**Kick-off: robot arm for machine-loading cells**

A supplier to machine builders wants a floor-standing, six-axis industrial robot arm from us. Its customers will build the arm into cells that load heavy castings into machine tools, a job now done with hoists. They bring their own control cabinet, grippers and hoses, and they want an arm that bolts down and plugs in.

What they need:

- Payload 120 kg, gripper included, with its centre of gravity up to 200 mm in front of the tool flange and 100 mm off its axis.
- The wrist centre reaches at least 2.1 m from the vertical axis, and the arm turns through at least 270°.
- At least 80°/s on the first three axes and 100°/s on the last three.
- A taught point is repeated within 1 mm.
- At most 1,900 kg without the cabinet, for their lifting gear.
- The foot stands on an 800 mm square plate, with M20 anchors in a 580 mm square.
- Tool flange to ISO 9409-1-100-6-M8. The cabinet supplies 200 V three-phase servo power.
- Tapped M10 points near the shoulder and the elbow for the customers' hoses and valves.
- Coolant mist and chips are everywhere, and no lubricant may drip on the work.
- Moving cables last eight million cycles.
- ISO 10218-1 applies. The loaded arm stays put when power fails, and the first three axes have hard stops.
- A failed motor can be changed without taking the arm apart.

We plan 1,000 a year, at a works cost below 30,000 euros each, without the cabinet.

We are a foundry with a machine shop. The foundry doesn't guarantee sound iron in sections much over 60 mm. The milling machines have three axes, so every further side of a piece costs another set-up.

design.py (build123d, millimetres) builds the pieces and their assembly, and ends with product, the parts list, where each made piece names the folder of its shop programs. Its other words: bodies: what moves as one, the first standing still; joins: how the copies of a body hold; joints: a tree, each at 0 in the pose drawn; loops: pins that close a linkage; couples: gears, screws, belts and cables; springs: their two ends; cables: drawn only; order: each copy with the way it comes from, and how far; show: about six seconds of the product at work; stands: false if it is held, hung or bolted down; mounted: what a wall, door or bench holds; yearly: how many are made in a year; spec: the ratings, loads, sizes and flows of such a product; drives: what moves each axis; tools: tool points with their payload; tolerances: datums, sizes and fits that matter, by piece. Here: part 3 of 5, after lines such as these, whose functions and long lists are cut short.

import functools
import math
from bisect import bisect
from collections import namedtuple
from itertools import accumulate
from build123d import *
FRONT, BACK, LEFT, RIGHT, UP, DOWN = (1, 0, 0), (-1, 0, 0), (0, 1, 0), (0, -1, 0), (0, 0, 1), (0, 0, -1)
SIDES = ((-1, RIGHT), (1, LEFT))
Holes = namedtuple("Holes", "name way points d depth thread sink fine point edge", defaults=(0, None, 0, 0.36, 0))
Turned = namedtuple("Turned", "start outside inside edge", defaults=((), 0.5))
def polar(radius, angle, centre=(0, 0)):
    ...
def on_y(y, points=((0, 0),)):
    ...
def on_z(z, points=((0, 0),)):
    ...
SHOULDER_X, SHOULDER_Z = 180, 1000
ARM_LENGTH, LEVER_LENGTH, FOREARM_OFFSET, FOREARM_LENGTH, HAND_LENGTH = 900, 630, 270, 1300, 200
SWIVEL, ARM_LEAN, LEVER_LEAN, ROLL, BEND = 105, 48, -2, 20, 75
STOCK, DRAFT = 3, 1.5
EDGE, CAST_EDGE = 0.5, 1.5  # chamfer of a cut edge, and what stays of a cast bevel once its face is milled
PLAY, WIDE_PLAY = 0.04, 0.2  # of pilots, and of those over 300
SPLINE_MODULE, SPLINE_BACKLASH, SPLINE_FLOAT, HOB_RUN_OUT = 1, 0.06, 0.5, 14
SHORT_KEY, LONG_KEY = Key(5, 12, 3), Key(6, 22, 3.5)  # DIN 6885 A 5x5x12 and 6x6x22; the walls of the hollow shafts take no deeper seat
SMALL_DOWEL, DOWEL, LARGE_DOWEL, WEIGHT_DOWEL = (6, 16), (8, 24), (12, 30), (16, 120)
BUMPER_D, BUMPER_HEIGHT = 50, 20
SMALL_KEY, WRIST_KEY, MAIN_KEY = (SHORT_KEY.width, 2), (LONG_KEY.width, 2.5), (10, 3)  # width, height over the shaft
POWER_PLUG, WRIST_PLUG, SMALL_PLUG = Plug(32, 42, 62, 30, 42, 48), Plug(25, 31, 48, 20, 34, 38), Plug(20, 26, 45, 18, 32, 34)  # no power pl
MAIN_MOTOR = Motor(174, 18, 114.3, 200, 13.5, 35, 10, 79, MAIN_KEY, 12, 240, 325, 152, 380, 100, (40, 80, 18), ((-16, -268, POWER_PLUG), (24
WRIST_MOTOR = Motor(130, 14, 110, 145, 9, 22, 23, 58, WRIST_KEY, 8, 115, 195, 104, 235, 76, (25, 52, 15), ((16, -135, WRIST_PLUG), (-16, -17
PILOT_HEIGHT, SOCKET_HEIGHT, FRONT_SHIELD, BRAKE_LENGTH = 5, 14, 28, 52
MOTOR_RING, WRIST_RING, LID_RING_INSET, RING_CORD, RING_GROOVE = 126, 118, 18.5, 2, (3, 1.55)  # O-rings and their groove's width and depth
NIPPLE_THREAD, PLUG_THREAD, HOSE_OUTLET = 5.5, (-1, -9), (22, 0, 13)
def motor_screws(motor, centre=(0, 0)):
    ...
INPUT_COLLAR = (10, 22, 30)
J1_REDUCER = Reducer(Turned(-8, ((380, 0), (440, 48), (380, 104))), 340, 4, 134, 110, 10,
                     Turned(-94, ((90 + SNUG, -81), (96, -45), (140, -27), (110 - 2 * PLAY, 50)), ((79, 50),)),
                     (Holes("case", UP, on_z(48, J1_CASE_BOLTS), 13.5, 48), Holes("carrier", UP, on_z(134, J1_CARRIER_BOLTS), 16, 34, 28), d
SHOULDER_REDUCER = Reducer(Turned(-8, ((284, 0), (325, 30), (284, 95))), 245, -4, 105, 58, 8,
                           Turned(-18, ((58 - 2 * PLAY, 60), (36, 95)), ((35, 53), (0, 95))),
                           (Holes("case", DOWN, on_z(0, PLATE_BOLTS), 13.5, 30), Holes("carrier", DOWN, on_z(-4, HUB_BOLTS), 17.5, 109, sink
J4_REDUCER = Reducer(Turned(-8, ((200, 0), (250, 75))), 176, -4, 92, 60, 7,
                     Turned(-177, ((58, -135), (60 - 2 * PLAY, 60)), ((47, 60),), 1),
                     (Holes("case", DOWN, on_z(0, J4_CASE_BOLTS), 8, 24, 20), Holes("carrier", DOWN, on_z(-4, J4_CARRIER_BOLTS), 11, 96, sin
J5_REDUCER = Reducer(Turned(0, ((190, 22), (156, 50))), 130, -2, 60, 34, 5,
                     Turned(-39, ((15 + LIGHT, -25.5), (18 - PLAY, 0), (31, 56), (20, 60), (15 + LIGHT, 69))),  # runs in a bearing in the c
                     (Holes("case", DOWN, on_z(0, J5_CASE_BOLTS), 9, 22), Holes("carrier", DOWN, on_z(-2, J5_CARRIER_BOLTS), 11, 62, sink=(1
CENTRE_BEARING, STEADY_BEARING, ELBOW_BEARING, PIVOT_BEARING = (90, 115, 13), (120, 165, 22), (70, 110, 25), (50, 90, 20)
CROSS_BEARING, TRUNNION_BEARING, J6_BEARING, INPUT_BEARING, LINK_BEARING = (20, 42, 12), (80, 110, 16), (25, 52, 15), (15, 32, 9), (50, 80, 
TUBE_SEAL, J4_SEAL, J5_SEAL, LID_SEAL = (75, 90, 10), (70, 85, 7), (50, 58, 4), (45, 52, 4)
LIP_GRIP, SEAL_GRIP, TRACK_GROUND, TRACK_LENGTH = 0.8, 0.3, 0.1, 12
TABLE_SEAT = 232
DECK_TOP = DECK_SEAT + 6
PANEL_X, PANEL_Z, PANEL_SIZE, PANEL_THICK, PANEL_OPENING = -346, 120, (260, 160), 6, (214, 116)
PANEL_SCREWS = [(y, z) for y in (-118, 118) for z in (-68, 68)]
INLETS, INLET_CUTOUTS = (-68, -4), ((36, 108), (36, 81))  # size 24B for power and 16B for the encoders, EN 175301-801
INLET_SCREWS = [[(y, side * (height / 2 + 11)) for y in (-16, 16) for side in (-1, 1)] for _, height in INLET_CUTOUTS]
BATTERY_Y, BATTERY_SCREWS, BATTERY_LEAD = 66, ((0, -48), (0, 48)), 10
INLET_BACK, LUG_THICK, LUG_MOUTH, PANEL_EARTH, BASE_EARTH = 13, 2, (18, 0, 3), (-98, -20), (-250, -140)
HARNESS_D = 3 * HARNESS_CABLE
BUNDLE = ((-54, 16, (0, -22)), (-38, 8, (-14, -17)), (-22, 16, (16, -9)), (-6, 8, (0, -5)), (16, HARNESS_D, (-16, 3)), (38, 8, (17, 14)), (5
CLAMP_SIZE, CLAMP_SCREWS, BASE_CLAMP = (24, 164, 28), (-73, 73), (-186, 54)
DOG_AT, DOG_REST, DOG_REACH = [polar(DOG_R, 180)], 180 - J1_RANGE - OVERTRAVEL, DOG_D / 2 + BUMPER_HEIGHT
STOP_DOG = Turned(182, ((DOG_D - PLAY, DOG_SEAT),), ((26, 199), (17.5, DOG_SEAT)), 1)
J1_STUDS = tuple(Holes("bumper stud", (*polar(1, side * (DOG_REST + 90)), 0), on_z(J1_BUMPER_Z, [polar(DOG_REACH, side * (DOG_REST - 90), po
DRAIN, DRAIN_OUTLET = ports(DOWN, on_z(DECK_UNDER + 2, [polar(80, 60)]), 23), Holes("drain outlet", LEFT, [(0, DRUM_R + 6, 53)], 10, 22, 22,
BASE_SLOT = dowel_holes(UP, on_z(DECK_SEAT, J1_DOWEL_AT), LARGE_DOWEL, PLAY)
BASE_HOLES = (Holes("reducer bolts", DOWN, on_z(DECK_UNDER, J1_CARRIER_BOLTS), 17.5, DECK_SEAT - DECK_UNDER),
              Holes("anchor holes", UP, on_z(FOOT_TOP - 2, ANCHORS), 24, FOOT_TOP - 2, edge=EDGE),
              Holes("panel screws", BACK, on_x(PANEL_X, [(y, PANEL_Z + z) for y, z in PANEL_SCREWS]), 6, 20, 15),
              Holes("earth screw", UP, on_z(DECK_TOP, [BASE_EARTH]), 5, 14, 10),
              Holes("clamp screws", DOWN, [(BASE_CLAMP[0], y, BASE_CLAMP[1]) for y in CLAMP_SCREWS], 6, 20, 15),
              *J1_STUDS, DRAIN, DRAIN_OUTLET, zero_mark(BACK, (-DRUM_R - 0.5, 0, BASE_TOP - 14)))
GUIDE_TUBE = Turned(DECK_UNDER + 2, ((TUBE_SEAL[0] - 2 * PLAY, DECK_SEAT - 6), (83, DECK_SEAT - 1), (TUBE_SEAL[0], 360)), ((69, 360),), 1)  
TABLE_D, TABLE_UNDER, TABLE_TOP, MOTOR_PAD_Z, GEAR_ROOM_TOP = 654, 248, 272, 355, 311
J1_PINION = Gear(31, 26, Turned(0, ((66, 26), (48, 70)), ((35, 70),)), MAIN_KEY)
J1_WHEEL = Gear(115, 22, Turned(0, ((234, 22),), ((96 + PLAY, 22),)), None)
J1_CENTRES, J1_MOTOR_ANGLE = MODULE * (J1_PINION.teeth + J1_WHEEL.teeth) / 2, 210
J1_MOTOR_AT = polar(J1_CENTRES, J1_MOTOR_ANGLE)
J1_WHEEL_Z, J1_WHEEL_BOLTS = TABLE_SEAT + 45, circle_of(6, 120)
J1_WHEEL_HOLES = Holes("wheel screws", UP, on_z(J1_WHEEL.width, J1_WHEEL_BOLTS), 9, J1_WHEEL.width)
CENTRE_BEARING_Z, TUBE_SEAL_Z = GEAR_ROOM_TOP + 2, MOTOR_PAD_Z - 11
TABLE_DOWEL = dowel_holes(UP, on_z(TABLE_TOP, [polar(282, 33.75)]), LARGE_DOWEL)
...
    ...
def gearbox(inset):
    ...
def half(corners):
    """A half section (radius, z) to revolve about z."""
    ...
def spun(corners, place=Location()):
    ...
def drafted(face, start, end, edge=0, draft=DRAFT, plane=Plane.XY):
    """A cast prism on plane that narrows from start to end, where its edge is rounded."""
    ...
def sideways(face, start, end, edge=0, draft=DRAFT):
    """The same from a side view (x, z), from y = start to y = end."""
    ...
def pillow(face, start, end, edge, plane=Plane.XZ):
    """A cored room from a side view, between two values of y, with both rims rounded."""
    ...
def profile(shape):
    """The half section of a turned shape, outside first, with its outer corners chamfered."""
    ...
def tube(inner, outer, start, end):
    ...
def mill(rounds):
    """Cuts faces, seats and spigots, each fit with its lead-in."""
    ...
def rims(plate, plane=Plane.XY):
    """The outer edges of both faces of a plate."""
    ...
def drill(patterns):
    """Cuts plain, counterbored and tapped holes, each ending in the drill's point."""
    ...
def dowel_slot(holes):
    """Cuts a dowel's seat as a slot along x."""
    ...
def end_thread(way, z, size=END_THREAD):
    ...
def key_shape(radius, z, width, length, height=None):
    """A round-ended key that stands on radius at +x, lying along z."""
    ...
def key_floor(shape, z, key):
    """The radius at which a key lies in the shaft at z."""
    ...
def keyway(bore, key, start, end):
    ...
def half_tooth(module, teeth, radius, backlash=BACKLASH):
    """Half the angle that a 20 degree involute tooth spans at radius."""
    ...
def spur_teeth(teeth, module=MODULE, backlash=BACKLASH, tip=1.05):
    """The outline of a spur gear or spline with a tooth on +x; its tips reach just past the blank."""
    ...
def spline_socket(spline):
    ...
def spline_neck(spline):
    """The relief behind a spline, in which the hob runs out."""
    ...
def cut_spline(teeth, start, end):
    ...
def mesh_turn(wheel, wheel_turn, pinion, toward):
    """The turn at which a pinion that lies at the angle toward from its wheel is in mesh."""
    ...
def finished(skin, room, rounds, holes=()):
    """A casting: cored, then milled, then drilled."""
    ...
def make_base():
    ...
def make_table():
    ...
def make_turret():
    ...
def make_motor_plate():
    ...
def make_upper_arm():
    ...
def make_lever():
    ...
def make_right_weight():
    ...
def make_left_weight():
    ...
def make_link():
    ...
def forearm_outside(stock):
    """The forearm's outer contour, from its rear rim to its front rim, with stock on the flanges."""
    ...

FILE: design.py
def make_forearm():
    spigot, pilot, start = (FOREARM_SPIGOT - 3 * PLAY) / 2, (J4_REDUCER.case.outside[0][0] + PLAY) / 2, ELBOW_FRONT - 8
    with BuildPart() as part:
        revolve(half([(FOREARM_CORE[0][0], start), (spigot - 1, start), (spigot, start + 1), (spigot, ELBOW_FRONT), *forearm_outside(0),
                      (pilot + 1, FOREARM_END), (pilot, FOREARM_END - 1), (pilot, FOREARM_END - 9), (FOREARM_CORE[-1][0], FOREARM_END - 9), *FOREARM_CORE[::-1]]), Axis.Z)
        chamfer([rim for rim in part.edges().filter_by(GeomType.CIRCLE).filter_by(Plane.XY) if round(2 * rim.radius) in (FOREARM_FLANGE, NOSE_D)], EDGE)
        mill([WEB_SEAT])
        drill((*FOREARM_HOLES, FOREARM_DOWEL))
    return part.part


@functools.cache
def wrist_housing_skin():
    with BuildPart() as part:
        add([sideways(oval(-WRIST_RIM * math.tan(math.radians(DRAFT))), 0, side * (WRIST_RIM + STOCK)) for side, _ in SIDES])
        add(spun(((0, COLLAR_X - STOCK), (COLLAR_D / 2, COLLAR_X - STOCK), (COLLAR_D / 2, COLLAR_X + 44, 24), (74, COLLAR_X + 116), (0, COLLAR_X + 116)), at((0, 0, 0), FRONT)))
        add([sideways(oval(RIM_WIDTH - 1), side * (WRIST_RIM + STOCK), side * (WRIST_FLOOR + 2)) for side, _ in SIDES], mode=Mode.SUBTRACT)
        add(sideways(outline(FORK_POCKET), WRIST_FLOOR + 2, WRIST_GAP + 18, 6, 3), mode=Mode.SUBTRACT)
    return part.solid()


@functools.cache
def wrist_housing_room():
    with BuildPart() as part:
        add(pillow(outline(BEVEL_ROOM), -108, 108, 8))
        add([sideways(disc(78, (CROSS_X, 0)), side * 120, side * 66, 5) for side, _ in SIDES], mode=Mode.SUBTRACT)
        add(spun(((0, COLLAR_X - 10), (83, COLLAR_X - 10), (83, WRIST_SEAT - STOCK), (39, WRIST_SEAT - STOCK), (39, -380), (0, -380)), at((0, 0, 0), FRONT)))
        extrude(Plane.XZ * disc(34, (CROSS_X, 0)), WRIST_FLOOR + 10, both=True)
    return part.solid()


@functools.cache
def wrist_fork_room():
    with BuildPart() as part:
        add(pillow(oblong(-2 * CROTCH_X, 320, 20), -WRIST_GAP, WRIST_GAP, 10))
        extrude(Plane.XZ * disc(148), WRIST_FLOOR + 10)
        extrude(Plane.XZ * disc(92), -WRIST_FLOOR - 10)
    return part.solid()

def make_wrist_housing():
    with BuildPart() as part:
        add(wrist_housing_skin())
        add([wrist_housing_room(), wrist_fork_room()], mode=Mode.SUBTRACT)
        split(bisect_by=Plane.XZ.offset(-WRIST_RIM))
        split(bisect_by=Plane.XZ.offset(WRIST_RIM), keep=Keep.BOTTOM)
        mill(WRIST_ROUNDS)
        drill((*WRIST_HOLES, *IDLER_SEATS, *WRIST_DOWELS, *OIL_WAYS, OIL_PORTS))
    return part.part


@functools.cache
def wrist_cover_skin():
    with BuildPart() as part:
        add(drafted(oval(0), -STOCK, COVER_FLANGE, 2))
        add(drafted(oval(15), COVER_FLANGE - 1, COVER_HEIGHT, 9, 12))
    return part.solid()


def wrist_cover_room():
    with BuildPart() as part:
        add(drafted(oval(20), -2 * STOCK, COVER_HEIGHT - 6, 5, 10))
        add([drafted(disc(48), COVER_HEIGHT, -STOCK, draft=3), *(drafted(disc(24, port), COVER_HEIGHT, 6, 2, 3) for port in COVER_PORTS)], mode=Mode.SUBTRACT)
    return part.solid()


def make_wrist_cover():
    with BuildPart() as part:
        add(wrist_cover_skin())
        add(wrist_cover_room(), mode=Mode.SUBTRACT)
        split(bisect_by=Plane.XY)
        mill(COVER_ROUNDS)
        drill((*COVER_HOLES, COVER_SOCKET))
        dowel_slot(COVER_SLOT)
    return part.part


@functools.cache
def knuckle_skin():
    with BuildPart() as part:
        add([sideways(disc(2 * KNUCKLE_R), 0, y + side * STOCK) for y, (side, _) in zip(KNUCKLE_Y, SIDES)])
        add(spun(((0, 0), (56, 0), (56, 72, 20), (KNUCKLE_NOSE / 2, 90, 8), (KNUCKLE_NOSE / 2, KNUCKLE_END + STOCK), (0, KNUCKLE_END + STOCK)), at((0, 0, 0), FRONT)))
    return part.solid()


@functools.cache
def knuckle_room():
    with BuildPart() as part:
        add(pillow(disc(112), -30, 32, 10))
        add(spun(((0, 20), (28, 20), (42, 60, 10), (42, 86, 8), (23.5, 86), (23.5, KNUCKLE_END + 10), (0, KNUCKLE_END + 10)), at((0, 0, 0), FRONT)))
        extrude(Plane.XZ * disc(44), -KNUCKLE_Y[1] - 10)
    return part.solid()


def make_knuckle():
    return finished(knuckle_skin(), knuckle_room(), KNUCKLE_ROUNDS, KNUCKLE_HOLES + KNUCKLE_PORTS + KNUCKLE_MARKS)


@functools.cache
def hood_skin():
    return drafted(outline(TRAY), -STOCK, HOOD_HEIGHT, 18)


@functools.cache
def hood_room():
    with BuildPart() as part:
        add(drafted(tray(HOOD_WALL), -2 * STOCK, HOOD_HEIGHT - HOOD_WALL, 12))
        extrude([Plane.XY.offset(-10) * boss for boss in hood_bosses()], HOOD_HEIGHT + 10, mode=Mode.SUBTRACT)
    return part.solid()


def make_hood():
    with BuildPart() as part:
        add(hood_skin())
        add(hood_room(), mode=Mode.SUBTRACT)
        split(bisect_by=Plane.XY)
        drill(HOOD_HOLES)
    return part.part


# Sheet pieces

def make_tray():
    with BuildPart() as part:
        with BuildSketch():
            add(outline(TRAY))
            with Locations(*TRAY_SCREWS):
                Circle(4.5, mode=Mode.SUBTRACT)
        extrude(amount=TRAY_THICK)
        chamfer(rims(part), EDGE)
        drill(TRAY_HOLES)
    return part.part


PANEL_HOLES = (Holes("inlet screws", UP, on_z(PANEL_THICK, [(y + u, v) for y, screws in zip(INLETS, INLET_SCREWS) for u, v in screws] + [(BATTERY_Y + u, v) for u, v in BATTERY_SCREWS]), 4, PANEL_THICK, PANEL_THICK),
               Holes("earth screw", DOWN, on_z(0, [PANEL_EARTH]), 5, PANEL_THICK, PANEL_THICK))


def make_panel():
    with BuildPart() as part:
        with BuildSketch():
            RectangleRounded(*PANEL_SIZE, 8)
            for y, cutout in zip(INLETS, INLET_CUTOUTS):
                with Locations((y, 0)):
                    RectangleRounded(*cutout, 3, mode=Mode.SUBTRACT)
            with Locations((BATTERY_Y, 0)):
                Circle(BATTERY_LEAD / 2, mode=Mode.SUBTRACT)
            with Locations(*PANEL_SCREWS):
                Circle(3.3, mode=Mode.SUBTRACT)
        extrude(amount=PANEL_THICK)
        drill(PANEL_HOLES)
    return part.part


def make_gasket():
    with BuildPart() as part:
        with BuildSketch():
            add(oval(0))
            add(oval(RIM_WIDTH), mode=Mode.SUBTRACT)
            with Locations(*COVER_SCREWS, *COVER_DOWELS):
                Circle(COVER_HOLES[0].d / 2, mode=Mode.SUBTRACT)
        extrude(amount=GASKET)
    return part.part


def make_hood_gasket():
    with BuildPart() as part:
        with BuildSketch():
            add(outline(TRAY))
            add(tray(HOOD_WALL), mode=Mode.SUBTRACT)
            add(hood_bosses())
            add(outline(TRAY), mode=Mode.INTERSECT)
            with Locations(*HOOD_SCREWS):
                Circle(HOOD_HOLES[0].d / 2, mode=Mode.SUBTRACT)
        extrude(amount=GASKET)
    return part.part


def make_duct():
    corner, outer = (DUCT_X, -CHEEK_IN), SHEET_BEND + SHEET
    x, y = corner
    with BuildPart() as part:
        extrude(Plane.XY.offset(DUCT_Z[0]) * outline(((x, y, outer), (DUCT_SIDE[0][0], y), (DUCT_SIDE[0][0], y + SHEET), (x + SHEET, y + SHEET, SHEET_BEND), (x + SHEET, y + DUCT_WIDTH), (x, y + DUCT_WIDTH))), DUCT_Z[1] - DUCT_Z[0])
        with BuildSketch(Plane.XZ):
            Polygon(DUCT_SIDE[1], (DUCT_SIDE[1][0], DUCT_Z[1]), DUCT_SIDE[2], align=None)
            with Locations(*DUCT_SCREWS):
                Circle(4.5)
        extrude(amount=CHEEK_OUT, mode=Mode.SUBTRACT)
    return part.part


def guard_sector(inner, outer, width):
    """A section to revolve round the arm's hub through the guard's sweep."""
    return Rot(0, 0, GUARD_FROM) * half(tube(2 * inner, 2 * outer, 0, width))


def make_guard_side():
    with BuildPart() as part:
        revolve(guard_sector(GUARD_IN, GUARD_R + 4, SHEET), Axis.Z, GUARD_SWEEP)
        chamfer(rims(part), EDGE)
        with Locations(*GUARD_SCREWS):
            Hole(3.3)
    return part.part


def make_guard_band():
    with BuildPart() as part:
        revolve(guard_sector(GUARD_R - SHEET, GUARD_R, GUARD_WIDTH), Axis.Z, GUARD_SWEEP)
    return part.part


# Turned pieces and gears

def turned(shape, holes=(), reliefs=(), slots=(), spline=None, socket=None):
    """A turned piece with its reliefs, key seats, drive slots (z, width), holes, and a spline outside or inside."""
    with BuildPart() as part:
        revolve(half(profile(shape)), Axis.Z)
        for relief in reliefs:
            revolve(half(tube(*relief)), Axis.Z, mode=Mode.SUBTRACT)
        for z, key in KEYS.get(shape, {}).items():
            add(key_shape(key_floor(shape, z, key), z, key.width, key.length), mode=Mode.SUBTRACT)
        if spline:
            revolve(half(tube(*spline_neck(spline))), Axis.Z, mode=Mode.SUBTRACT)
            cut_spline(*spline)
        if socket:
            extrude(Plane.XY.offset(socket.end) * spline_socket(socket), socket.end - socket.start + SPLINE_FLOAT, dir=DOWN, mode=Mode.SUBTRACT)
        for z, width in slots:
            add(key_shape(0, z, width, 2 * SLOT_LENGTH, 40), mode=Mode.SUBTRACT)
        if holes:
            drill(holes)
    return part.part


def make_guide_tube():
    return turned(GUIDE_TUBE)


def make_stop_dog():
    return turned(STOP_DOG)


def make_lever_pin():
    return turned(LEVER_PIN, [end_thread(DOWN, LEVER_PIN.start)])


def make_link_spacer():
    return turned(LINK_SPACER)


def make_pivot_spacer():
    return turned(PIVOT_SPACER)


def make_end_plate():
    return turned(END_PLATE)


def make_lever_spacer():
    return turned(LEVER_SPACER)


def make_tail_pin():
    return turned(TAIL_PIN, [end_thread(UP, TAIL_PIN.outside[-1][1])])


def make_tail_sleeve():
    return turned(TAIL_SLEEVE)


def make_elbow_shaft():
    return turned(ELBOW_SHAFT, [end_thread(DOWN, ELBOW_SHAFT.start), end_thread(UP, ELBOW_SHAFT.outside[-1][1])])


def make_elbow_cap():
    return turned(ELBOW_CAP, [ELBOW_CAP_HOLE])


BALANCER_PIN_THREAD = end_thread(DOWN, BALANCER_PIN.start, (12, 31, 25))
GEAR_THREAD = end_thread(UP, SHAFT_END_Y, (6, 18, 13))


def make_balancer_pin():
    return turned(BALANCER_PIN, [BALANCER_PIN_THREAD])


def make_barrel():
    (_, upper), (_, lower), _ = BARREL.inside
    return turned(BARREL, BARREL_LOCKS, [(0, BARREL_THREAD + 1, upper - RELIEF, upper), (0, BARREL_THREAD + 1, lower, lower + RELIEF)])


def make_barrel_cap():
    return turned(BARREL_CAP, [CAP_HOLES], reliefs=[(BARREL_THREAD - 3, BARREL_D, BARREL_Z[1] - RELIEF, BARREL_Z[1])])


def make_rod():
    with BuildPart() as part:
        add(turned(ROD, [ROD_PILOT], [(ROD_THREAD - 3, ROD_D, ROD_SHOULDER - RELIEF, ROD_SHOULDER), ROD_TRACK, (ROD_THREAD - 3, ROD_D, PISTON_Z, PISTON_Z + RELIEF)]))
        with BuildSketch(Plane.XY.offset(ROD.outside[-1][1])):
            RegularPolygon(ROD_SOCKET / 2, 6, major_radius=False)
        extrude(amount=-ROD_SOCKET, mode=Mode.SUBTRACT)
    return part.part


def make_piston():
    return turned(PISTON)


def make_j4_tube():
    return turned(J4_TUBE, reliefs=[J4_TRACK], socket=J4_SPLINE)


def make_j5_tube():
    return turned(J5_TUBE, reliefs=[J5_TRACK], socket=J5_SPLINE)


def make_j6_tube():
    return turned(J6_TUBE, [J6_TUBE_LOCK], slots=[(J6_TUBE.start, WRIST_KEY[0])], socket=J6_SPLINE)


def make_j5_pinion_shaft():
    return turned(J5_PINION_SHAFT, reliefs=[PINION_TRACK], spline=J5_SPLINE_X)


def make_j6_pinion_shaft():
    return turned(J6_PINION_SHAFT, spline=J6_SPLINE_X)


def make_j5_cross_shaft():
    return turned(J5_CROSS_SHAFT, [GEAR_THREAD])


def make_j6_cross_shaft():
    return turned(J6_CROSS_SHAFT, [GEAR_THREAD])


def make_idler_pin():
    return turned(IDLER_PIN, [GEAR_THREAD])


def make_trunnion():
    return turned(TRUNNION, TRUNNION_HOLES)


def make_tool_flange():
    return turned(TOOL_FLANGE, (*FLANGE_HOLES, FLANGE_DOWEL, FLANGE_SOCKET, FLANGE_MARK))


def spur_gear(gear, holes=()):
    bore, length = gear.blank.inside[-1]
    with BuildPart() as part:
        revolve(half(profile(gear.blank)), Axis.Z)
        extrude(spur_teeth(gear.teeth), length, dir=UP, mode=Mode.INTERSECT)
        if gear.keyed:
            keyway(bore, gear.keyed, 0, length)
        if holes:
            drill(holes)
    return part.part


def make_j1_pinion():
    return spur_gear(J1_PINION)


def make_j1_wheel():
    return spur_gear(J1_WHEEL, [J1_WHEEL_HOLES])


def make_wrist_pinion():
    return spur_gear(WRIST_PINION)


def make_j4_wheel():
    return spur_gear(J4_WHEEL)


def make_j5_wheel():
    return spur_gear(J5_WHEEL)


def make_side_gear():
    return spur_gear(SIDE_GEAR)


def make_idler():
    with BuildPart() as part:
        add(spur_gear(IDLER))
        revolve(half(tube(*IDLER_GROOVE)), Axis.Z, mode=Mode.SUBTRACT)
    return part.part


# Bought parts

def make_cap_screw(d, length):
    head = {4: 7, 5: 8.5, 6: 10, 8: 13, 10: 16, 12: 18, 16: 24}[d]
    with BuildPart() as part:
        revolve(half(((0, -length), (d / 2 - 0.6, -length), (d / 2, 0.6 - length), (d / 2, 0), (head / 2, 0), (head / 2, 0.9 * d), (head / 2 - 0.1 * d, d), (0, d))), Axis.Z)
        with BuildSketch(Plane.XY.offset(d)):
            RegularPolygon(0.41 * d, 6, major_radius=False)
        extrude(amount=-0.55 * d, mode=Mode.SUBTRACT)
    return part.part


def make_button_screw(d, length):
    head, height = 1.75 * d, 0.55 * d
    with BuildPart() as part:
        revolve(half(((0, -length), (d / 2 - 0.6, -length), (d / 2, 0.6 - length), (d / 2, 0), (head / 2, 0), (head / 2, 0.5), (0.36 * head, 0.8 * height, d / 3), (0.22 * head, height), (0, height))), Axis.Z)
        with BuildSketch(Plane.XY.offset(height)):
            RegularPolygon(0.32 * d, 6, major_radius=False)
        extrude(amount=-0.6 * height, mode=Mode.SUBTRACT)
    return part.part


def make_ring(bore, outside, width):
    return turned(Turned(0, ((outside, width),), ((bore, width),), 0.3))


def make_circlip(clip):
    """A retaining ring for a bore, as it lies in its groove; it tapers toward its two lugs."""
    radius, lug_circle = clip.groove / 2, (clip.groove - clip.lug) / 2 - EDGE
    spread = math.degrees(math.asin((clip.gap + clip.lug) / 2 / lug_circle))
    with BuildPart() as part:
        with BuildSketch():
            Circle(radius)
            with Locations((clip.beam / 4, 0)):
                Circle(radius - 0.75 * clip.beam, mode=Mode.SUBTRACT)
            Polygon((0, 0), polar(clip.groove, -spread), polar(clip.groove, spread), align=None, mode=Mode.SUBTRACT)
            with Locations(polar(lug_circle, -spread), polar(lug_circle, spread)):
                Circle(clip.lug / 2)
                Circle(clip.hole / 2, mode=Mode.SUBTRACT)
        extrude(amount=clip.thick)
    return part.part


def race_d(bore, outside):
    return round(bore + 0.32 * (outside - bore))


def rolling_row(bore, outside, width, play=0):
    """The half section of the row of balls or rollers, where it runs in the inner ring's track."""
    r, depth = race_d(bore, outside) / 2, (outside - bore) / 16 + play
    return half(((r - depth, 0.4 * width - play), (r + 1, 0.2 * width - play), (r + 1, 0.8 * width + play), (r - depth, 0.6 * width + play)))


def make_inner_ring(bore, outside, width):
    with BuildPart() as part:
        add(make_ring(bore, race_d(bore, outside), width))
        revolve(rolling_row(bore, outside, width, PLAY), Axis.Z, mode=Mode.SUBTRACT)
    return part.part


def make_outer_ring(bore, outside, width):
    with BuildPart() as part:
        add(make_ring(race_d(bore, outside) + 2 * PLAY, outside, width))
        revolve(rolling_row(bore, outside, width), Axis.Z)
    return part.part


def make_o_ring(bore):
    with BuildPart() as part:
        Torus((bore + RING_CORD) / 2, RING_CORD / 2)
    return part.part


def make_lid_ring():
    path = gearbox(LID_RING_INSET).outer_wire()
    with BuildPart() as part:
        with BuildSketch(Plane(path @ 0, z_dir=path % 0)):
            Circle(RING_CORD / 2)
        sweep(path=path)
    return part.part


def make_key(key):
    return key_shape(0, 0, key.width, key.length)


def make_dowel(dowel):
    return turned(Turned(0, (dowel,), edge=dowel[0] / 10))


def make_set_screw(d, length):
    with BuildPart() as part:
        revolve(half(((0, -length), (d / 2 - 0.6, -length), (d / 2, 0.6 - length), (d / 2, 0), (0, 0))), Axis.Z)
        with BuildSketch():
            RegularPolygon(d / 4, 6, major_radius=False)
        extrude(amount=-d / 2, mode=Mode.SUBTRACT)
    return part.part


def make_hose_elbow():
    with BuildPart() as part:
        revolve(half(((3, -NIPPLE_THREAD), (5, -NIPPLE_THREAD), (5, 1), (7.5, 1), (7.5, 22, 4), (0, 22), (0, 17), (3, 17))), Axis.Z)
        extrude(Plane.YZ.offset(4) * disc(13, (0, HOSE_OUTLET[2])), HOSE_OUTLET[0] - 4)
        extrude(Plane.YZ * disc(5, (0, HOSE_OUTLET[2])), HOSE_OUTLET[0], mode=Mode.SUBTRACT)
    return part.part


def make_tube_bush():
    """A bush with a rounded mouth, which keeps the cables off the guide tube's edge."""
    r, rim = GUIDE_TUBE.inside[0][0] / 2 + PLAY, TUBE_SEAL[0] / 2
    with BuildPart() as part:
        revolve(half(((r - 3, -24, 1), (r, -24, 1), (r, 0), (rim, 0), (rim, 5), (r - 3, 5, 4.5))), Axis.Z)
    return part.part


def make_cable_clamp():
    """A split block for the cables through J1, which run along x."""
    length, width, height = CLAMP_SIZE
    with BuildPart() as part:
        extrude(oblong(length, width, 3), height)
        extrude([Plane.YZ * disc(d, (y, height / 2)) for y, d, _ in BUNDLE], length, both=True, mode=Mode.SUBTRACT)
        with Locations(*[(0, y) for y in CLAMP_SCREWS]):
            Hole(3.3)
    return part.part


def make_nipple():
    with BuildPart() as part:
        revolve(half(((0, -NIPPLE_THREAD), (5, -NIPPLE_THREAD), (5, 3), (2.5, 4.5), (2.5, 6), (3.25, 8), (2.2, 10.5), (0, 10.5))), Axis.Z)
        with BuildSketch():
            RegularPolygon(5.5, 6, major_radius=False)
        extrude(amount=3)
    return part.part


def make_grease_plug():
    top, tip = PLUG_THREAD
    with BuildPart() as part:
        add(turned(Turned(tip, ((10, top),))))
        with BuildSketch(Plane.XY.offset(top)):
            RegularPolygon(2.5, 6, major_radius=False)
        extrude(amount=-4, mode=Mode.SUBTRACT)
    return part.part


def make_earth_lug():
    with BuildPart() as part:
        add(make_ring(5.3, 10, LUG_THICK))
        extrude(oblong(8, 5, 0.5, (7.5, 0)), 1)
        extrude(Plane.YZ.offset(LUG_MOUTH[0]) * disc(6, LUG_MOUTH[1:]), -10)
    return part.part


def winding_span(motor):
    return 12 - motor.stator, -FRONT_SHIELD


def rotor_seats(motor):
    """Where the rear and the front bearing of a motor begin."""
    rear, front = winding_span(motor)
    return rear - motor.bearing[2], front


def make_motor_stator(motor):
    """Flange, octagonal stator, round brake housing and terminal block with its two round sockets."""
    with BuildPart() as part:
        extrude(oblong(motor.flange, motor.flange, 12), -motor.plate)
        with BuildSketch():
            RegularPolygon(motor.flange / 2 - 1, 8, major_radius=False, rotation=22.5)
        extrude(amount=-motor.stator)
        revolve(half(((0, PILOT_HEIGHT), (motor.pilot / 2 - 1, PILOT_HEIGHT), (motor.pilot / 2, PILOT_HEIGHT - 1), (motor.pilot / 2, -motor.stator), (motor.flange / 2 - 4, -motor.stator), (motor.flange / 2 - 4, -motor.rear, 4), (0, -motor.rear))), Axis.Z)
        extrude(Plane.YZ * oblong(0.5 * motor.flange, motor.rear - motor.stator - 4, 8, (0, -(motor.rear + motor.stator) / 2)), motor.block)
        for y, z, plug in motor.sockets:
            extrude(Plane.YZ.offset(motor.block) * disc(plug.thread, (y, z)), SOCKET_HEIGHT)
        bore, outside, width = motor.bearing
        rooms = ((bore + 1, -motor.rear, PILOT_HEIGHT), (0.86 * motor.flange, *winding_span(motor)), (0.66 * motor.flange, -motor.rear, BRAKE_LENGTH - motor.rear),
                 *((outside, z, z + width) for z in rotor_seats(motor)))
        for room in rooms:
            revolve(half(tube(0, *room)), Axis.Z, mode=Mode.SUBTRACT)
        drill([Holes("flange", DOWN, on_z(-motor.plate, motor_screws(motor)), motor.hole, motor.plate)])
    return part.part


def draw_thread(motor):
    return end_thread(UP, motor.reach, (motor.draw, 2.5 * motor.draw, 2 * motor.draw))


def make_motor_rotor(motor):
    journal, (rear, front) = motor.bearing[0], winding_span(motor)
    code_disc, magnets = ((0.4 * motor.cap_d, -motor.rear - 18), (12, 4 - motor.rear)), ((journal, rear + 0.1), (0.56 * motor.flange, front - 0.1))
    with BuildPart() as part:
        revolve(half(profile(Turned(-motor.rear - 20, (*code_disc, *magnets, (journal, motor.shoulder), (motor.shaft, motor.reach))))), Axis.Z)
        add(key_shape(motor.shaft / 2 - 3, (motor.shoulder + motor.reach) / 2, motor.key[0], motor.reach - motor.shoulder - 8, 3 + motor.key[1]))
        drill([draw_thread(motor)])
    return part.part


def make_motor_winding(motor):
    rear, front = winding_span(motor)
    return turned(Turned(rear, ((0.86 * motor.flange, front),), ((0.56 * motor.flange + 2, front),), 6))


def make_motor_bearing(motor):
    bore, outside, width = motor.bearing
    return make_ring(bore + 2 * PLAY, outside, width)


def make_motor_brake(motor):
    end = BRAKE_LENGTH - motor.rear
    return turned(Turned(-motor.rear, ((0.66 * motor.flange, end),), ((motor.bearing[0] + 1, end),)))


def make_motor_coder(motor):
    return turned(Turned(-motor.rear - 34, ((0.7 * motor.cap_d, -motor.rear),), ((0, -motor.rear - 31), (0.64 * motor.cap_d, -motor.rear - 4), (13, -motor.rear))))


def make_coder_board(motor):
    """The encoder's board, with its read head over the code disc and its chips behind."""
    with BuildPart() as part:
        extrude(Plane.XY.offset(-motor.rear - 26) * disc(0.64 * motor.cap_d), 1.6)
        with Locations((0.16 * motor.cap_d, 0, -motor.rear - 23)):
            Box(10, 12, 4)
        with Locations((0, 0, -motor.rear - 26)), PolarLocations(0.18 * motor.cap_d, 3):
            Box(14, 14, 3)
    return part.part


def make_motor_cap(motor):
    r, top = motor.cap_d / 2, -motor.length
    with BuildPart() as part:
        revolve(half(((r, -motor.rear), (r - 2, top, 9), (0, top), (0, top + 3), (r - 5, top + 3, 6), (r - 3, -motor.rear))), Axis.Z)
    return part.part


def make_plug(plug):
    r = plug.d / 2
    with BuildPart() as part:
        revolve(half(((plug.thread / 2, 1), (r, 1), (r, 18), (r - 3, 20), (r - 3, plug.height, r / 2), (0, plug.height), (0, SOCKET_HEIGHT), (plug.thread / 2, SOCKET_HEIGHT))), Axis.Z)
        extrude(Plane.YZ * disc(plug.outlet_d, (0, plug.outlet_z)), plug.outlet)
    return part.part


def races(reducer):
    """Where the two main bearings and the lip seal of a reducer begin along its axis."""
    end = reducer.case.outside[-1][1]
    return reducer.back + reducer.race, end - 4 * reducer.race, end - reducer.race - 1


def input_collar(reducer, play=0):
    more, start, end = INPUT_COLLAR
    return half(tube(reducer.hollow - 1, reducer.hollow + more + 10 * play, start - play, end + play))


def case_ring_seat(reducer):
    """The diameter of a case's pilot, and where its O-ring lies on it."""
    (first, seat), (second, _) = reducer.case.outside[:2]
    return (first, (reducer.case.start + seat) / 2) if first < second else (second, seat + 6)


def make_case_ring(reducer):
    pilot, z = case_ring_seat(reducer)
    with BuildPart() as part:
        with Locations((0, 0, z)):
            Torus((pilot - RING_GROOVE[1]) / 2, RING_CORD / 2)
    return part.part


def make_reducer_case(reducer):
    end, t, (pilot, ring_z), (groove, depth) = reducer.case.outside[-1][1], reducer.race, case_ring_seat(reducer), RING_GROOVE
    with BuildPart() as part:
        revolve(half(profile(reducer.case._replace(inside=((reducer.carrier + 1, end),), edge=1))), Axis.Z)
        for z, width in zip(races(reducer), (2 * t, 2 * t, t + 1)):
            revolve(half(tube(0, reducer.carrier + 2 * t, z, z + width)), Axis.Z, mode=Mode.SUBTRACT)
        revolve(half(tube(pilot - 2 * depth, pilot + 1, ring_z - groove / 2, ring_z + groove / 2)), Axis.Z, mode=Mode.SUBTRACT)
        drill(reducer.holes[:1])
    return part.part


def make_reducer_carrier(reducer):
    t = reducer.race
    hollow = ((reducer.hollow, reducer.face),) if len(reducer.input.inside) == 1 or not reducer.collar else ((reducer.hollow, reducer.face - 6), (0, reducer.face))
    with BuildPart() as part:
        revolve(half(profile(Turned(reducer.back, ((reducer.carrier, reducer.face),), hollow, 1))), Axis.Z)
        for z in races(reducer)[:2]:
            revolve(half(tube(reducer.carrier - 2 * t - 2 * PLAY, reducer.carrier + 2, z - PLAY, z + 2 * t + PLAY)), Axis.Z, mode=Mode.SUBTRACT)
        if reducer.collar:
            revolve(input_collar(reducer, PLAY), Axis.Z, mode=Mode.SUBTRACT)
        drill(reducer.holes[1:])
    return part.part


def make_reducer_bearing(reducer):
    return make_ring(reducer.carrier - 2 * reducer.race, reducer.carrier + 2 * reducer.race, 2 * reducer.race)


def make_lip_seal(bore, outside, width):
    a, b = bore / 2, outside / 2
    lip = (b - a) / 3
    with BuildPart() as part:
        revolve(half(((a, 0), (a + lip, 0), (a + lip, 0.6 * width), (b - lip, 0.6 * width), (b - lip, 0), (b, 0), (b, width), (a + lip / 2, width), (a, 0.4 * width))), Axis.Z)
    return part.part


def make_shaft_seal(shaft, seat, width):
    return make_lip_seal(shaft - LIP_GRIP, seat + SEAL_GRIP, width)


def make_rod_wiper():
    """A lip that holds the grease, at z = 0, and one that wipes the rod, at the other end."""
    outside, width, height = ROD_WIPER
    a, b = (ROD_D - LIP_GRIP) / 2, (outside + SEAL_GRIP) / 2
    with BuildPart() as part:
        revolve(half(((a, 0.4), (a + 1, 0), (b, 0), (b, width), (a + 2, width), (a + 0.8, height), (a, height), (a + 1.2, 3.5), (a + 1.2, 2))), Axis.Z)
    return part.part


def make_reducer_seal(reducer):
    return make_lip_seal(reducer.carrier, reducer.carrier + 2 * reducer.race, reducer.race)


J1_INPUT_THREADS = Holes("wheel screws", DOWN, on_z(TABLE_SEAT - J1_WHEEL_Z, J1_WHEEL_BOLTS), 8, 18, 18)

def make_reducer_input(reducer, key_z=0, key=None, holes=(), spline=None):
    with BuildPart() as part:
        add(turned(reducer.input, holes))
        if reducer.collar:
            revolve(input_collar(reducer), Axis.Z)
        if key:
            add(key_shape(key_floor(reducer.input, key_z, key), key_z, key.width, key.length))
        if spline:
            cut_spline(spline.teeth, reducer.input.start, reducer.input.outside[0][1])
        if len(reducer.input.inside) == 2:
            keyway(MAIN_MOTOR.shaft, MAIN_KEY, reducer.input.start, reducer.input.inside[0][1])
    return part.part


def make_miter(miter, bore):
    """A straight miter gear with its apex at the origin, its hub toward +z, and a tooth and the keyway on +x."""
    m, pitch, root2 = miter.module, miter.module * miter.teeth / 2, math.sqrt(2)
    flank = [((pitch + h / root2) / (pitch - h / root2), root2 * half_tooth(m, miter.teeth * root2, pitch * root2 + h)) for h in (-1.25 * m, -0.5 * m, 0.25 * m, m)]
    corners = [polar(slope, k * 360 / miter.teeth + side * angle) for k in range(miter.teeth) for side in (-1, 1) for slope, angle in flank[::-side]]
    toe = pitch - miter.face / root2
    with BuildPart() as part:
        loft([Face(Wire.make_polygon([(x * z, y * z, z) for x, y in corners])) for z in (toe - 2 * m, miter.back + 1)], ruled=True)
        revolve(half(((bore / 2, miter.front), (2 * toe - miter.front, miter.front), (toe + m, toe - m), (pitch + m, pitch - m), (pitch - 1.5 * m, pitch + 1.5 * m), (miter.hub / 2, pitch + 1.5 * m),
                      (miter.hub / 2, miter.back), (bore / 2 + 0.5, miter.back), (bore / 2, miter.back - 0.5))), Axis.Z, mode=Mode.INTERSECT)
        keyway(bore, miter.keyed, 0, miter.back)
    return part.part


def make_rod_end():
    with BuildPart() as part:
        revolve(half(((0, 20), (8, 20), (17, 44), (17, ROD_END_LENGTH), (ROD_THREAD / 2, ROD_END_LENGTH), (ROD_THREAD / 2, 48), (0, 48))), Axis.Z)
        add(pillow(disc(68), -8.5, 8.5, 2))
        Sphere(18 + PLAY, mode=Mode.SUBTRACT)
    return part.part


def make_rod_end_ball():
    with BuildPart() as part:
        Sphere(18)
        revolve(half(((12.5, -9.5), (13, -10), (20, -10), (20, 10), (13, 10), (12.5, 9.5))), Axis.Z, mode=Mode.INTERSECT)
    return part.part


def make_rod_nut(height):
    with BuildPart() as part:
        with BuildSketch():
            RegularPolygon(18, 6, major_radius=False)
            Circle(ROD_THREAD / 2, mode=Mode.SUBTRACT)
        extrude(amount=height)
    return part.part


def make_spring(spring):
    with BuildPart() as part:
        revolve(half(tube(spring.outer - 2 * spring.wire, spring.outer, 0, SPRING_FITTED)), Axis.Z)
    return part.part


def make_bumper():
    with BuildPart() as part:
        revolve(half(((0, -14), (5, -14), (5, 0), (BUMPER_D / 2, 0), (BUMPER_D / 2 - 3, BUMPER_HEIGHT, 4), (0, BUMPER_HEIGHT))), Axis.Z)
    return part.part


def make_clip(bore):
    """A P-clip for cables that run along x, beside its screw."""
    radius = bore / 2 + CLIP_BAND
    with BuildPart() as part:
        with BuildSketch(Plane.YZ):
            add(disc(2 * radius, (CLIP_REACH, radius)))
            with Locations((CLIP_REACH / 2 - 4, CLIP_BAND / 2)):
                Rectangle(CLIP_REACH + 8, CLIP_BAND)
            add(disc(bore, (CLIP_REACH, radius)), mode=Mode.SUBTRACT)
        extrude(amount=7.5, both=True)
        Hole(3.3, 4)
    return part.part


def make_gland(thread, flats, bore, holes):
    r = flats / 2 + 1
    with BuildPart() as part:
        with BuildSketch():
            RegularPolygon(flats / 2, 6, major_radius=False)
        extrude(amount=3.5)
        revolve(half(((0, -TRAY_THICK), (thread / 2, -TRAY_THICK), (thread / 2, 5.5), (r, 5.5), (r, GLAND_HEIGHT, 4), (0, GLAND_HEIGHT))), Axis.Z)
        with Locations(*holes):
            Hole(bore / 2)
    return part.part


def make_terminal_block():
    with BuildPart() as part:
        extrude(oblong(200, 40, 4, (0, TERMINAL_Z)), 6)
        extrude(oblong(170, 40, 4, (0, TERMINAL_Z)), 72)
        with Locations(*TERMINAL_SCREWS):
            Hole(3.3)
    return part.part


def make_inlet(k):
    """A rectangular multi-pole connector in its bulkhead housing."""
    width, height = INLET_CUTOUTS[k]
    with BuildPart() as part:
        extrude(oblong(width + 7, height + 32, 4), 5)
        extrude(oblong(width + 6, height + 4, 5), 28)
        extrude(oblong(width - 1, height - 1, 3), -PANEL_THICK - INLET_BACK)
        extrude(Plane.XY.offset(12) * oblong(width, height - 2, 3), 16, mode=Mode.SUBTRACT)
        with Locations(*INLET_SCREWS[k]):
            Hole(2.25)
    return part.part


def make_battery_box():
    with BuildPart() as part:
        extrude(oblong(82, 108, 6), 5)
        add(drafted(oblong(80, 80, 8), 5, 70))
        add(drafted(oblong(82, 82, 9), 68, 80, 4))
        with Locations(*BATTERY_SCREWS):
            Hole(2.25)
    return part.part



WORLD, ORIGIN = Location(), (0, 0, 0)
BASE = Rot(0, 0, -SWIVEL)
SHOULDER = Pos(SHOULDER_X, 0, SHOULDER_Z)
ARM, LEVER_FRAME = SHOULDER * Rot(0, ARM_LEAN, 0), SHOULDER * Rot(0, LEVER_LEAN, 0)
ELBOW_POINT = (ARM * Pos(0, 0, ARM_LENGTH)).position
FORE = Pos(ELBOW_POINT) * Rot(0, 90 + LEVER_LEAN, 0)
LINK = Pos((LEVER_FRAME * Pos(0, 0, LEVER_LENGTH)).position) * Rot(0, ARM_LEAN, 0)
SPINE = FORE * at((0, *SPINE_AT), FRONT)
WRIST = FORE * Pos(FOREARM_LENGTH, 0, FOREARM_OFFSET) * Rot(ROLL, 0, 0)
HAND = WRIST * Rot(0, BEND, 0)
TOOL = HAND * at(ORIGIN, FRONT)
LOWER_PIVOT, UPPER_PIVOT = Vector(SHOULDER_X, BALANCER_Y, SHOULDER_Z + BALANCER_RISE), ELBOW_POINT + Vector(0, BALANCER_Y, 0)
PULL = tuple((UPPER_PIVOT - LOWER_PIVOT).normalized())
ROD_FRAME, BARREL_FRAME = at(LOWER_PIVOT, PULL, LEFT) * Rot(0, 0, -90), at(UPPER_PIVOT, PULL, LEFT) * Rot(0, 0, -90) * Rot(0, 180, 0)
SPRING_FITTED = SPRING_SEAT + PISTON_Z - balancer_length(ARM_LEAN)
ACROSS = at(ORIGIN, LEFT)
ELBOW_AXIS, LEVER_PIN_AXIS, TAIL_PIN_AXIS = Pos(ELBOW_POINT) * ACROSS, LINK * ACROSS, LINK * Pos(0, 0, ARM_LENGTH) * ACROSS
BALANCER_AXIS = SHOULDER * Pos(0, 0, BALANCER_RISE) * ACROSS
PANEL = BASE * at((PANEL_X, 0, PANEL_Z), BACK)
TRAY_FRAME = FORE * at((TAIL_END, 0, 0), BACK, RIGHT)
HOOD = TRAY_FRAME * Pos(0, 0, TRAY_THICK + GASKET_SQUEEZED)
GUARD = ARM * at((0, ARM_HUB_Y[0], 0), RIGHT)
PLATES = [SHOULDER * at((0, side * CHEEK_OUT, 0), way, (-side, 0, 0)) for side, way in SIDES]
COVERS = [WRIST * at((0, side * (WRIST_RIM + GASKET_SQUEEZED), 0), way) for side, way in SIDES]
HUB_PLACES = [ARM * at(pad.points[0], pad.way, slanted(angle + 90)) for pad, angle in zip(HUB_PADS, (*HUB_CLIP_ANGLES, HUB_EARTH_ANGLE))]
CLIPS = [*(at((CLIP_AT[0], side * CHEEK_OUT, CLIP_AT[1]), way, (-side, 0, 0)) for side, way in SIDES), at(HARNESS_CLIP, UP, BACK),
         *HUB_PLACES[:2], ARM * at(ARM_CLIP, LEFT, UP), *(FORE * at(point, LEFT, BACK) for point in ELBOW_CLIPS)]
HARNESS_CLIPS = CLIPS[2:]
CLAMPS = [BASE * at((BASE_CLAMP[0], 0, BASE_CLAMP[1]), DOWN, BACK), at((TURRET_CLAMP[0], 0, TURRET_CLAMP[1]), BACK, UP)]
EARTHS = [PANEL * at((*PANEL_EARTH, 0), DOWN, LEFT), BASE * at((*BASE_EARTH, DECK_TOP), UP, LEFT), TRAY_FRAME * at((*TRAY_EARTH, TRAY_THICK), UP, RIGHT), at(TURRET_EARTH, UP), HUB_PLACES[2]]
GLAND_PLACES = [TRAY_FRAME * at(point, DOWN) for point in on_z(0, GLANDS)]
HOSE_ELBOWS = [BASE * at(DRAIN.points[0], DOWN, (*DRAIN.points[0][:2], 0)), BASE * at(DRAIN_OUTLET.points[0], RIGHT) * Pos(0, 0, DRAIN_OUTLET.depth)]

# Reducers: the case, and the carrier where it stands turned against the case
J1_CASE, J1_CARRIER = at((0, 0, TABLE_SEAT), DOWN), BASE * at((0, 0, TABLE_SEAT), DOWN)
SHOULDER_SEATS = [at((0, -CHEEK_OUT, 0), LEFT, BACK), at((0, CHEEK_OUT, 0), RIGHT)]
SHOULDER_CASES, SHOULDER_CARRIERS = [SHOULDER * seat for seat in SHOULDER_SEATS], [ARM * SHOULDER_SEATS[0], LEVER_FRAME * SHOULDER_SEATS[1]]
J4_CASE = SPINE * Pos(0, 0, FOREARM_END)
J4_CARRIER = J4_CASE * Rot(0, 0, ROLL)
J5_CASE, J5_CARRIER = (frame * at((0, -WRIST_FLOOR, 0), LEFT) for frame in (WRIST, HAND))
J6_CASE = TOOL * Pos(0, 0, KNUCKLE_END)

# Shafts, each with its key on +x; of two miter gears, one turns its key toward the mesh and the other away
J5_TURN = ROLL + 180
OUTER_SHAFTS, INNER_SHAFT = SPINE * Rot(0, 0, J5_TURN), SPINE * Rot(0, 0, ROLL)
J5_PINION_AXIS, J6_PINION_AXIS = (frame * Pos(0, 0, FOREARM_LENGTH) for frame in (OUTER_SHAFTS, INNER_SHAFT))
J5_CROSS, J6_CROSS = (WRIST * at((CROSS_X, 0, 0), way) for _, way in SIDES)
J6_KNUCKLE = WRIST * ACROSS
J6_INPUT = TOOL * Rot(0, 0, 180 + BEND)
IDLER_AXES = [WRIST * at((IDLER_X, 0, 0), way) for _, way in SIDES]
CROSS_AXES = [J5_CROSS, J6_CROSS, J6_KNUCKLE]
SIDE_GEAR_AXES = [*CROSS_AXES, WRIST * at(ORIGIN, RIGHT)]
KEYED = [(OUTER_SHAFTS, J4_TUBE), (OUTER_SHAFTS, J5_TUBE), (J5_PINION_AXIS, J5_PINION_SHAFT), (J6_PINION_AXIS, J6_PINION_SHAFT), (J5_CROSS, J5_CROSS_SHAFT), (J6_CROSS, J6_CROSS_SHAFT), (J6_KNUCKLE, J6_CROSS_SHAFT)]
KEY_PLACES = {size: [frame * Pos(key_floor(shape, z, key), 0, z) for frame, shape in KEYED for z, key in KEYS[shape].items() if key == size] for size in (SHORT_KEY, LONG_KEY)}

# Motors J1 to J3 and J4 to J6, with their sockets on +x
MAIN_MOTORS = [at((*J1_MOTOR_AT, MOTOR_PAD_Z), DOWN, RIGHT), *(SHOULDER * at((0, side * (CHEEK_OUT + PLATE_THICK), 0), (0, -side, 0), DOWN) for side, _ in SIDES)]
MAIN_ROTORS = [at((*J1_MOTOR_AT, MOTOR_PAD_Z), DOWN, (*polar(1, mesh_turn(J1_WHEEL, 0, J1_PINION, J1_MOTOR_ANGLE)), 0)), *(case * Pos(0, 0, -PLATE_THICK) for case in SHOULDER_CASES)]
WRIST_MOTORS = [FORE * at((LID_FACE, *centre), FRONT, toward) for centre, toward in zip(WRIST_MOTORS_AT, (RIGHT, LEFT, RIGHT))]
WRIST_ROTORS = [FORE * at((LID_FACE, *centre), FRONT) * Rot(0, 0, turn)
                for centre, turn in zip(WRIST_MOTORS_AT, (*(mesh_turn(J4_WHEEL, J5_TURN, WRIST_PINION, 270 + side * WRIST_SPREAD) for side in (-1, 1)), ROLL))]


def up(z):
    return Pos(0, 0, z)


def down(z):
    """At z, turned over, with x kept."""
    return at((0, 0, z), DOWN)


def plug_place(frame, motor, socket, outlet):
    y, z, _ = motor.sockets[socket]
    return frame * at((motor.block, y, z), FRONT, outlet)


POWER_PLUGS = [plug_place(frame, MAIN_MOTOR, 0, outlet) for frame, outlet in zip(MAIN_MOTORS, (RIGHT, UP, UP))]
CODER_PLUGS = [plug_place(frame, MAIN_MOTOR, 1, outlet) for frame, outlet in zip(MAIN_MOTORS, (RIGHT, UP, UP))]
WRIST_POWER_PLUGS, WRIST_CODER_PLUGS = ([plug_place(frame, WRIST_MOTOR, socket, outlet) for frame, outlet in zip(WRIST_MOTORS, (RIGHT, LEFT, DOWN))] for socket in (0, 1))


def seats(frame, holes):
    """Where the heads of the screws in a pattern of holes bear."""
    return [frame * at(point, holes.way) * up(-holes.sink[1] if holes.sink else 0) for point in holes.points]


def first_seats(frame, patterns):
    return [seats(frame, holes)[0] for holes in patterns]


def half_sunk(frame, dowel, *patterns):
    return [seat * up(-dowel[1] / 2) for holes in patterns for seat in seats(frame, holes)]


def standing(frame, z, points):
    return [frame * Pos(x, y, z) for x, y in points]


def motor_seats(frames, motor):
    return [frame * at(point, DOWN) for frame in frames for point in on_z(-motor.plate, motor_screws(motor))]


def main_bearings(frames, reducer):
    return [frame * up(z) for frame in frames for z in races(reducer)[:2]]


def seal_place(frame, reducer):
    return frame * up(races(reducer)[2])


BUMPERS = [ARM * at(BUMPER_AT, BACK), LEVER_FRAME * at(LEVER_BUMPER, FRONT), *first_seats(WORLD, TURRET_STUDS), *first_seats(BASE, J1_STUDS)]
LINK_PLACES = [pin * place for pin in (LEVER_PIN_AXIS, TAIL_PIN_AXIS) for place in (down(-LINK_RIB), up(LINK_RIB))]
PIVOT_PLACES = [ELBOW_AXIS * up(BALANCER_Y + HEAD_HALF - PIVOT_BEARING[2]), ELBOW_AXIS * up(BALANCER_Y - HEAD_HALF)]
J4_PLACES = [SPINE * up(GEARBOX_FLOOR), SPINE * down(J4_SPLINE.end)]
INPUT_PLACES = [J5_CASE * up(J5_REDUCER.input.start), J5_CASE * up(J5_REDUCER.face)]
ELBOW_PLACES = [ELBOW_AXIS * up(-ELBOW_HALF), ELBOW_AXIS * down(ELBOW_HALF)]
CORE_PLACES = [J5_PINION_AXIS * down(CORE_SHOULDERS[0]), J5_PINION_AXIS * up(CORE_SHOULDERS[1])]
CROSS_PLACES = [*(frame * up(y) for frame in CROSS_AXES for y in CROSS_BEARING_Y), *(frame * up(SIDE_GEAR_Y + 4) for frame in IDLER_AXES)]
MIDDLE_WASHER, SMALL_WASHER, KEEPER_WASHER = (13.5, 44, 4), (8.4, 26, 4), (6.4, 22, 3)
LARGE_ENDS = [LEVER_PIN_AXIS * down(-CONE_FACE), TAIL_PIN_AXIS * up(TAIL_SLEEVE.outside[-1][1]), ELBOW_AXIS * down(BALANCER_Y - HEAD_HALF)]
MIDDLE_ENDS = [MAIN_ROTORS[0] * up(MAIN_MOTOR.reach + 1), BALANCER_AXIS * down(BALANCER_Y - 10)]
SMALL_ENDS = [*(frame * up(WRIST_MOTOR.reach + 1) for frame in WRIST_ROTORS[:2]), *seats(FORE, ELBOW_HOLES[3])]
KEEPER_ENDS = [*(frame * up(SIDE_GEAR_Y + IDLER.width) for frame in IDLER_AXES + CROSS_AXES), *(WRIST * at(point, way) for side, way in SIDES for point in on_y(side * WRIST_FLOOR, KEEPERS))]

# J2, J3 and J1 are filled with grease, each by an inlet and an outlet. The spur gears behind the elbow and in the wrist run at up to 17 m/s, in ISO VG 150 oil:
# the gearbox, the bevel room, both side rooms and the knuckle each have a plug for filling and one for draining.
GREASE_INLETS, GREASE_OUTLETS = zip(*(seats(frame, PLATE_HOLES[2]) for frame in PLATES), first_seats(WORLD, TABLE_HOLES[3:5]))
OIL_PLUGS = [*seats(FORE, LID_HOLES[2]), *seats(WRIST, OIL_PORTS), *(seat for frame in COVERS for seat in seats(frame, COVER_HOLES[1])), *first_seats(HAND, KNUCKLE_PORTS)]


def each(places, piece):
    return [place * piece for place in places]


if __name__ == "__main__":
    assembly = Compound(children=[
        BASE * make_base(),  # Base-1
        PANEL * make_panel(),  # Connector panel-1
        PANEL * Pos(INLETS[0], 0, PANEL_THICK) * make_inlet(0),  # Inlet connector-1
        PANEL * Pos(INLETS[1], 0, PANEL_THICK) * make_inlet(1),  # Signal inlet-1
        PANEL * Pos(BATTERY_Y, 0, PANEL_THICK) * make_battery_box(),  # Battery box-1
        *each([seat * up(5) for seat in seats(PANEL, PANEL_HOLES[0])], make_cap_screw(4, 10)),  # Inlet screw
        *each(standing(PANEL, PANEL_THICK, PANEL_SCREWS), make_cap_screw(6, 16)),  # Panel screw
        WORLD * make_guide_tube(),  # Guide tube-1
        *each([up(GUIDE_TUBE.outside[-1][1]), down(GUIDE_TUBE.start)], make_tube_bush()),  # Tube bush
        *each(CLAMPS, make_cable_clamp()),  # Cable clamp
        *each([clamp * Pos(0, y, CLAMP_SIZE[2]) for clamp in CLAMPS for y in CLAMP_SCREWS], make_cap_screw(6, 40)),  # Clamp screw
        *each(HOSE_ELBOWS, make_hose_elbow()),  # Hose elbow
        *each([*half_sunk(BASE, LARGE_DOWEL, BASE_SLOT), *half_sunk(WORLD, LARGE_DOWEL, TABLE_DOWEL, BRACKET_DOWELS)], make_dowel(LARGE_DOWEL)),  # Large dowel
        J1_CASE * make_reducer_case(J1_REDUCER),  # J1 reducer case-1
        J1_CARRIER * make_reducer_carrier(J1_REDUCER),  # J1 reducer carrier-1
        J1_CASE * make_reducer_input(J1_REDUCER, holes=[J1_INPUT_THREADS]),  # J1 reducer input-1
        *each(main_bearings([J1_CASE], J1_REDUCER), make_reducer_bearing(J1_REDUCER)),  # J1 main bearing
        seal_place(J1_CASE, J1_REDUCER) * make_reducer_seal(J1_REDUCER),  # J1 lip seal-1
        J1_CASE * make_case_ring(J1_REDUCER),  # J1 case O-ring-1
        *each(seats(BASE, BASE_HOLES[0]), make_cap_screw(16, 50)),  # J1 carrier bolt
        *each(seats(J1_CASE, J1_REDUCER.holes[0]), make_cap_screw(12, 70)),  # J1 case bolt
        up(J1_WHEEL_Z) * make_j1_wheel(),  # J1 wheel-1
        *each(seats(up(J1_WHEEL_Z), J1_WHEEL_HOLES), make_cap_screw(8, 35)),  # J1 wheel screw
        up(CENTRE_BEARING_Z) * make_inner_ring(*CENTRE_BEARING),  # Centre bearing inner-1
        up(CENTRE_BEARING_Z) * make_outer_ring(*CENTRE_BEARING),  # Centre bearing outer-1
        WORLD * make_table(),  # Table-1
        up(TUBE_SEAL_Z) * make_shaft_seal(*TUBE_SEAL),  # Tube seal-1
        Pos(*DOG_AT[0]) * make_stop_dog(),  # Stop dog-1
        Pos(*DOG_AT[0]) * down(STOP_DOG.inside[0][1]) * make_cap_screw(16, 60),  # Dog screw-1
        MAIN_ROTORS[0] * down(MAIN_MOTOR.reach + 1) * make_j1_pinion(),  # J1 pinion-1
        WORLD * make_turret(),  # Turret-1
        *each(seats(WORLD, TURRET_HOLES[0]), make_cap_screw(16, 40)),  # Turret bolt
        WORLD * make_duct(),  # Cable duct-1
        *each([at(point, LEFT) for point in on_y(SHEET - CHEEK_IN, DUCT_SCREWS)], make_cap_screw(8, 20)),  # Duct screw
        *each(CLIPS[:2], make_clip(CLIP_BORE)),  # Cable clip
        *each(HARNESS_CLIPS, make_clip(HARNESS_D)),  # Harness clip
        *each([clip * up(CLIP_BAND) for clip in CLIPS], make_cap_screw(6, 12)),  # Clip screw
        *each(EARTHS, make_earth_lug()),  # Earth lug
        *each([lug * up(LUG_THICK) for lug in EARTHS], make_cap_screw(5, 8)),  # Earth screw
        *each(MAIN_MOTORS, make_motor_stator(MAIN_MOTOR)),  # Main motor stator
        *each(MAIN_ROTORS, make_motor_rotor(MAIN_MOTOR)),  # Main motor rotor
        *each(MAIN_MOTORS, make_motor_brake(MAIN_MOTOR)),  # Main motor brake
        *each(MAIN_MOTORS, make_motor_coder(MAIN_MOTOR)),  # Main motor encoder
        *each(MAIN_MOTORS, make_coder_board(MAIN_MOTOR)),  # Main motor encoder board
        *each(MAIN_MOTORS, make_motor_winding(MAIN_MOTOR)),  # Main motor winding
        *each([frame * up(z) for frame in MAIN_MOTORS for z in rotor_seats(MAIN_MOTOR)], make_motor_bearing(MAIN_MOTOR)),  # Main motor bearing
        *each(MAIN_MOTORS, make_motor_cap(MAIN_MOTOR)),  # Main motor cap
        *each([frame * up(RING_GROOVE[1] / 2) for frame in MAIN_MOTORS], make_o_ring(MOTOR_RING)),  # Motor O-ring
        *each(motor_seats(MAIN_MOTORS, MAIN_MOTOR), make_cap_screw(12, 35)),  # Main motor screw
        *each(POWER_PLUGS, make_plug(POWER_PLUG)),  # Power plug
        *each(WRIST_POWER_PLUGS, make_plug(WRIST_PLUG)),  # Wrist power plug
        *each(CODER_PLUGS + WRIST_CODER_PLUGS, make_plug(SMALL_PLUG)),  # Small plug
        *each(SHOULDER_CASES, make_reducer_case(SHOULDER_REDUCER)),  # Shoulder reducer case
        *each(SHOULDER_CARRIERS, make_reducer_carrier(SHOULDER_REDUCER)),  # Shoulder reducer carrier
        *each(SHOULDER_CASES, make_reducer_input(SHOULDER_REDUCER)),  # Shoulder reducer input
        *each(main_bearings(SHOULDER_CASES, SHOULDER_REDUCER), make_reducer_bearing(SHOULDER_REDUCER)),  # Shoulder main bearing
        *each([seal_place(case, SHOULDER_REDUCER) for case in SHOULDER_CASES], make_reducer_seal(SHOULDER_REDUCER)),  # Shoulder lip seal
        *each(SHOULDER_CASES, make_case_ring(SHOULDER_REDUCER)),  # Shoulder case O-ring
        *each([seat for frame in SHOULDER_CARRIERS for seat in seats(frame, SHOULDER_REDUCER.holes[1])], make_cap_screw(16, 120)),  # Hub bolt
        *each(PLATES, make_motor_plate()),  # Motor plate
        *each([seat for frame in PLATES for seat in seats(frame, PLATE_HOLES[0])], make_cap_screw(12, 70)),  # Plate bolt
        *each(GREASE_INLETS, make_nipple()),  # Grease nipple
        *each([*GREASE_OUTLETS, *seats(BASE, DRAIN_OUTLET)], make_grease_plug()),  # Grease plug
        *each(OIL_PLUGS, make_grease_plug()),  # Oil plug
        ARM * make_upper_arm(),  # Upper arm-1
        *each(BUMPERS, make_bumper()),  # Bumper
        GUARD * make_guard_side(),  # Guard side-1
        GUARD * up(-GUARD_WIDTH) * make_guard_band(),  # Guard band-1
        *each(standing(GUARD, SHEET, GUARD_SCREWS), make_cap_screw(6, 12)),  # Guard screw
        SHOULDER * ACROSS * down(ARM_HUB_Y[1]) * make_inner_ring(*STEADY_BEARING),  # Steady bearing inner-1
        SHOULDER * ACROSS * down(ARM_HUB_Y[1]) * make_outer_ring(*STEADY_BEARING),  # Steady bearing outer-1
        LEVER_FRAME * make_lever(),  # J3 lever-1
        *each([LEVER_FRAME * at(point, LEFT) for point in on_y((sum(LEVER_Y) - WEIGHT_DOWEL[1]) / 2, WEIGHT_DOWELS)], make_dowel(WEIGHT_DOWEL)),  # Counterweight dowel

        LEVER_FRAME * make_right_weight(),  # Right counterweight-1
        LEVER_FRAME * make_left_weight(),  # Left counterweight-1
        *each(seats(LEVER_FRAME, LEFT_WEIGHT_HOLES[0]), make_cap_screw(16, 200)),  # Counterweight bolt
        LINK * make_link(),  # Link-1
        LEVER_PIN_AXIS * make_lever_pin(),  # Lever pin-1
        LEVER_PIN_AXIS * make_lever_spacer(),  # Lever spacer-1
        TAIL_PIN_AXIS * make_tail_pin(),  # Tail pin-1
        TAIL_PIN_AXIS * make_tail_sleeve(),  # Tail sleeve-1
        *each(LINK_PLACES, make_inner_ring(*LINK_BEARING)),  # Link bearing inner
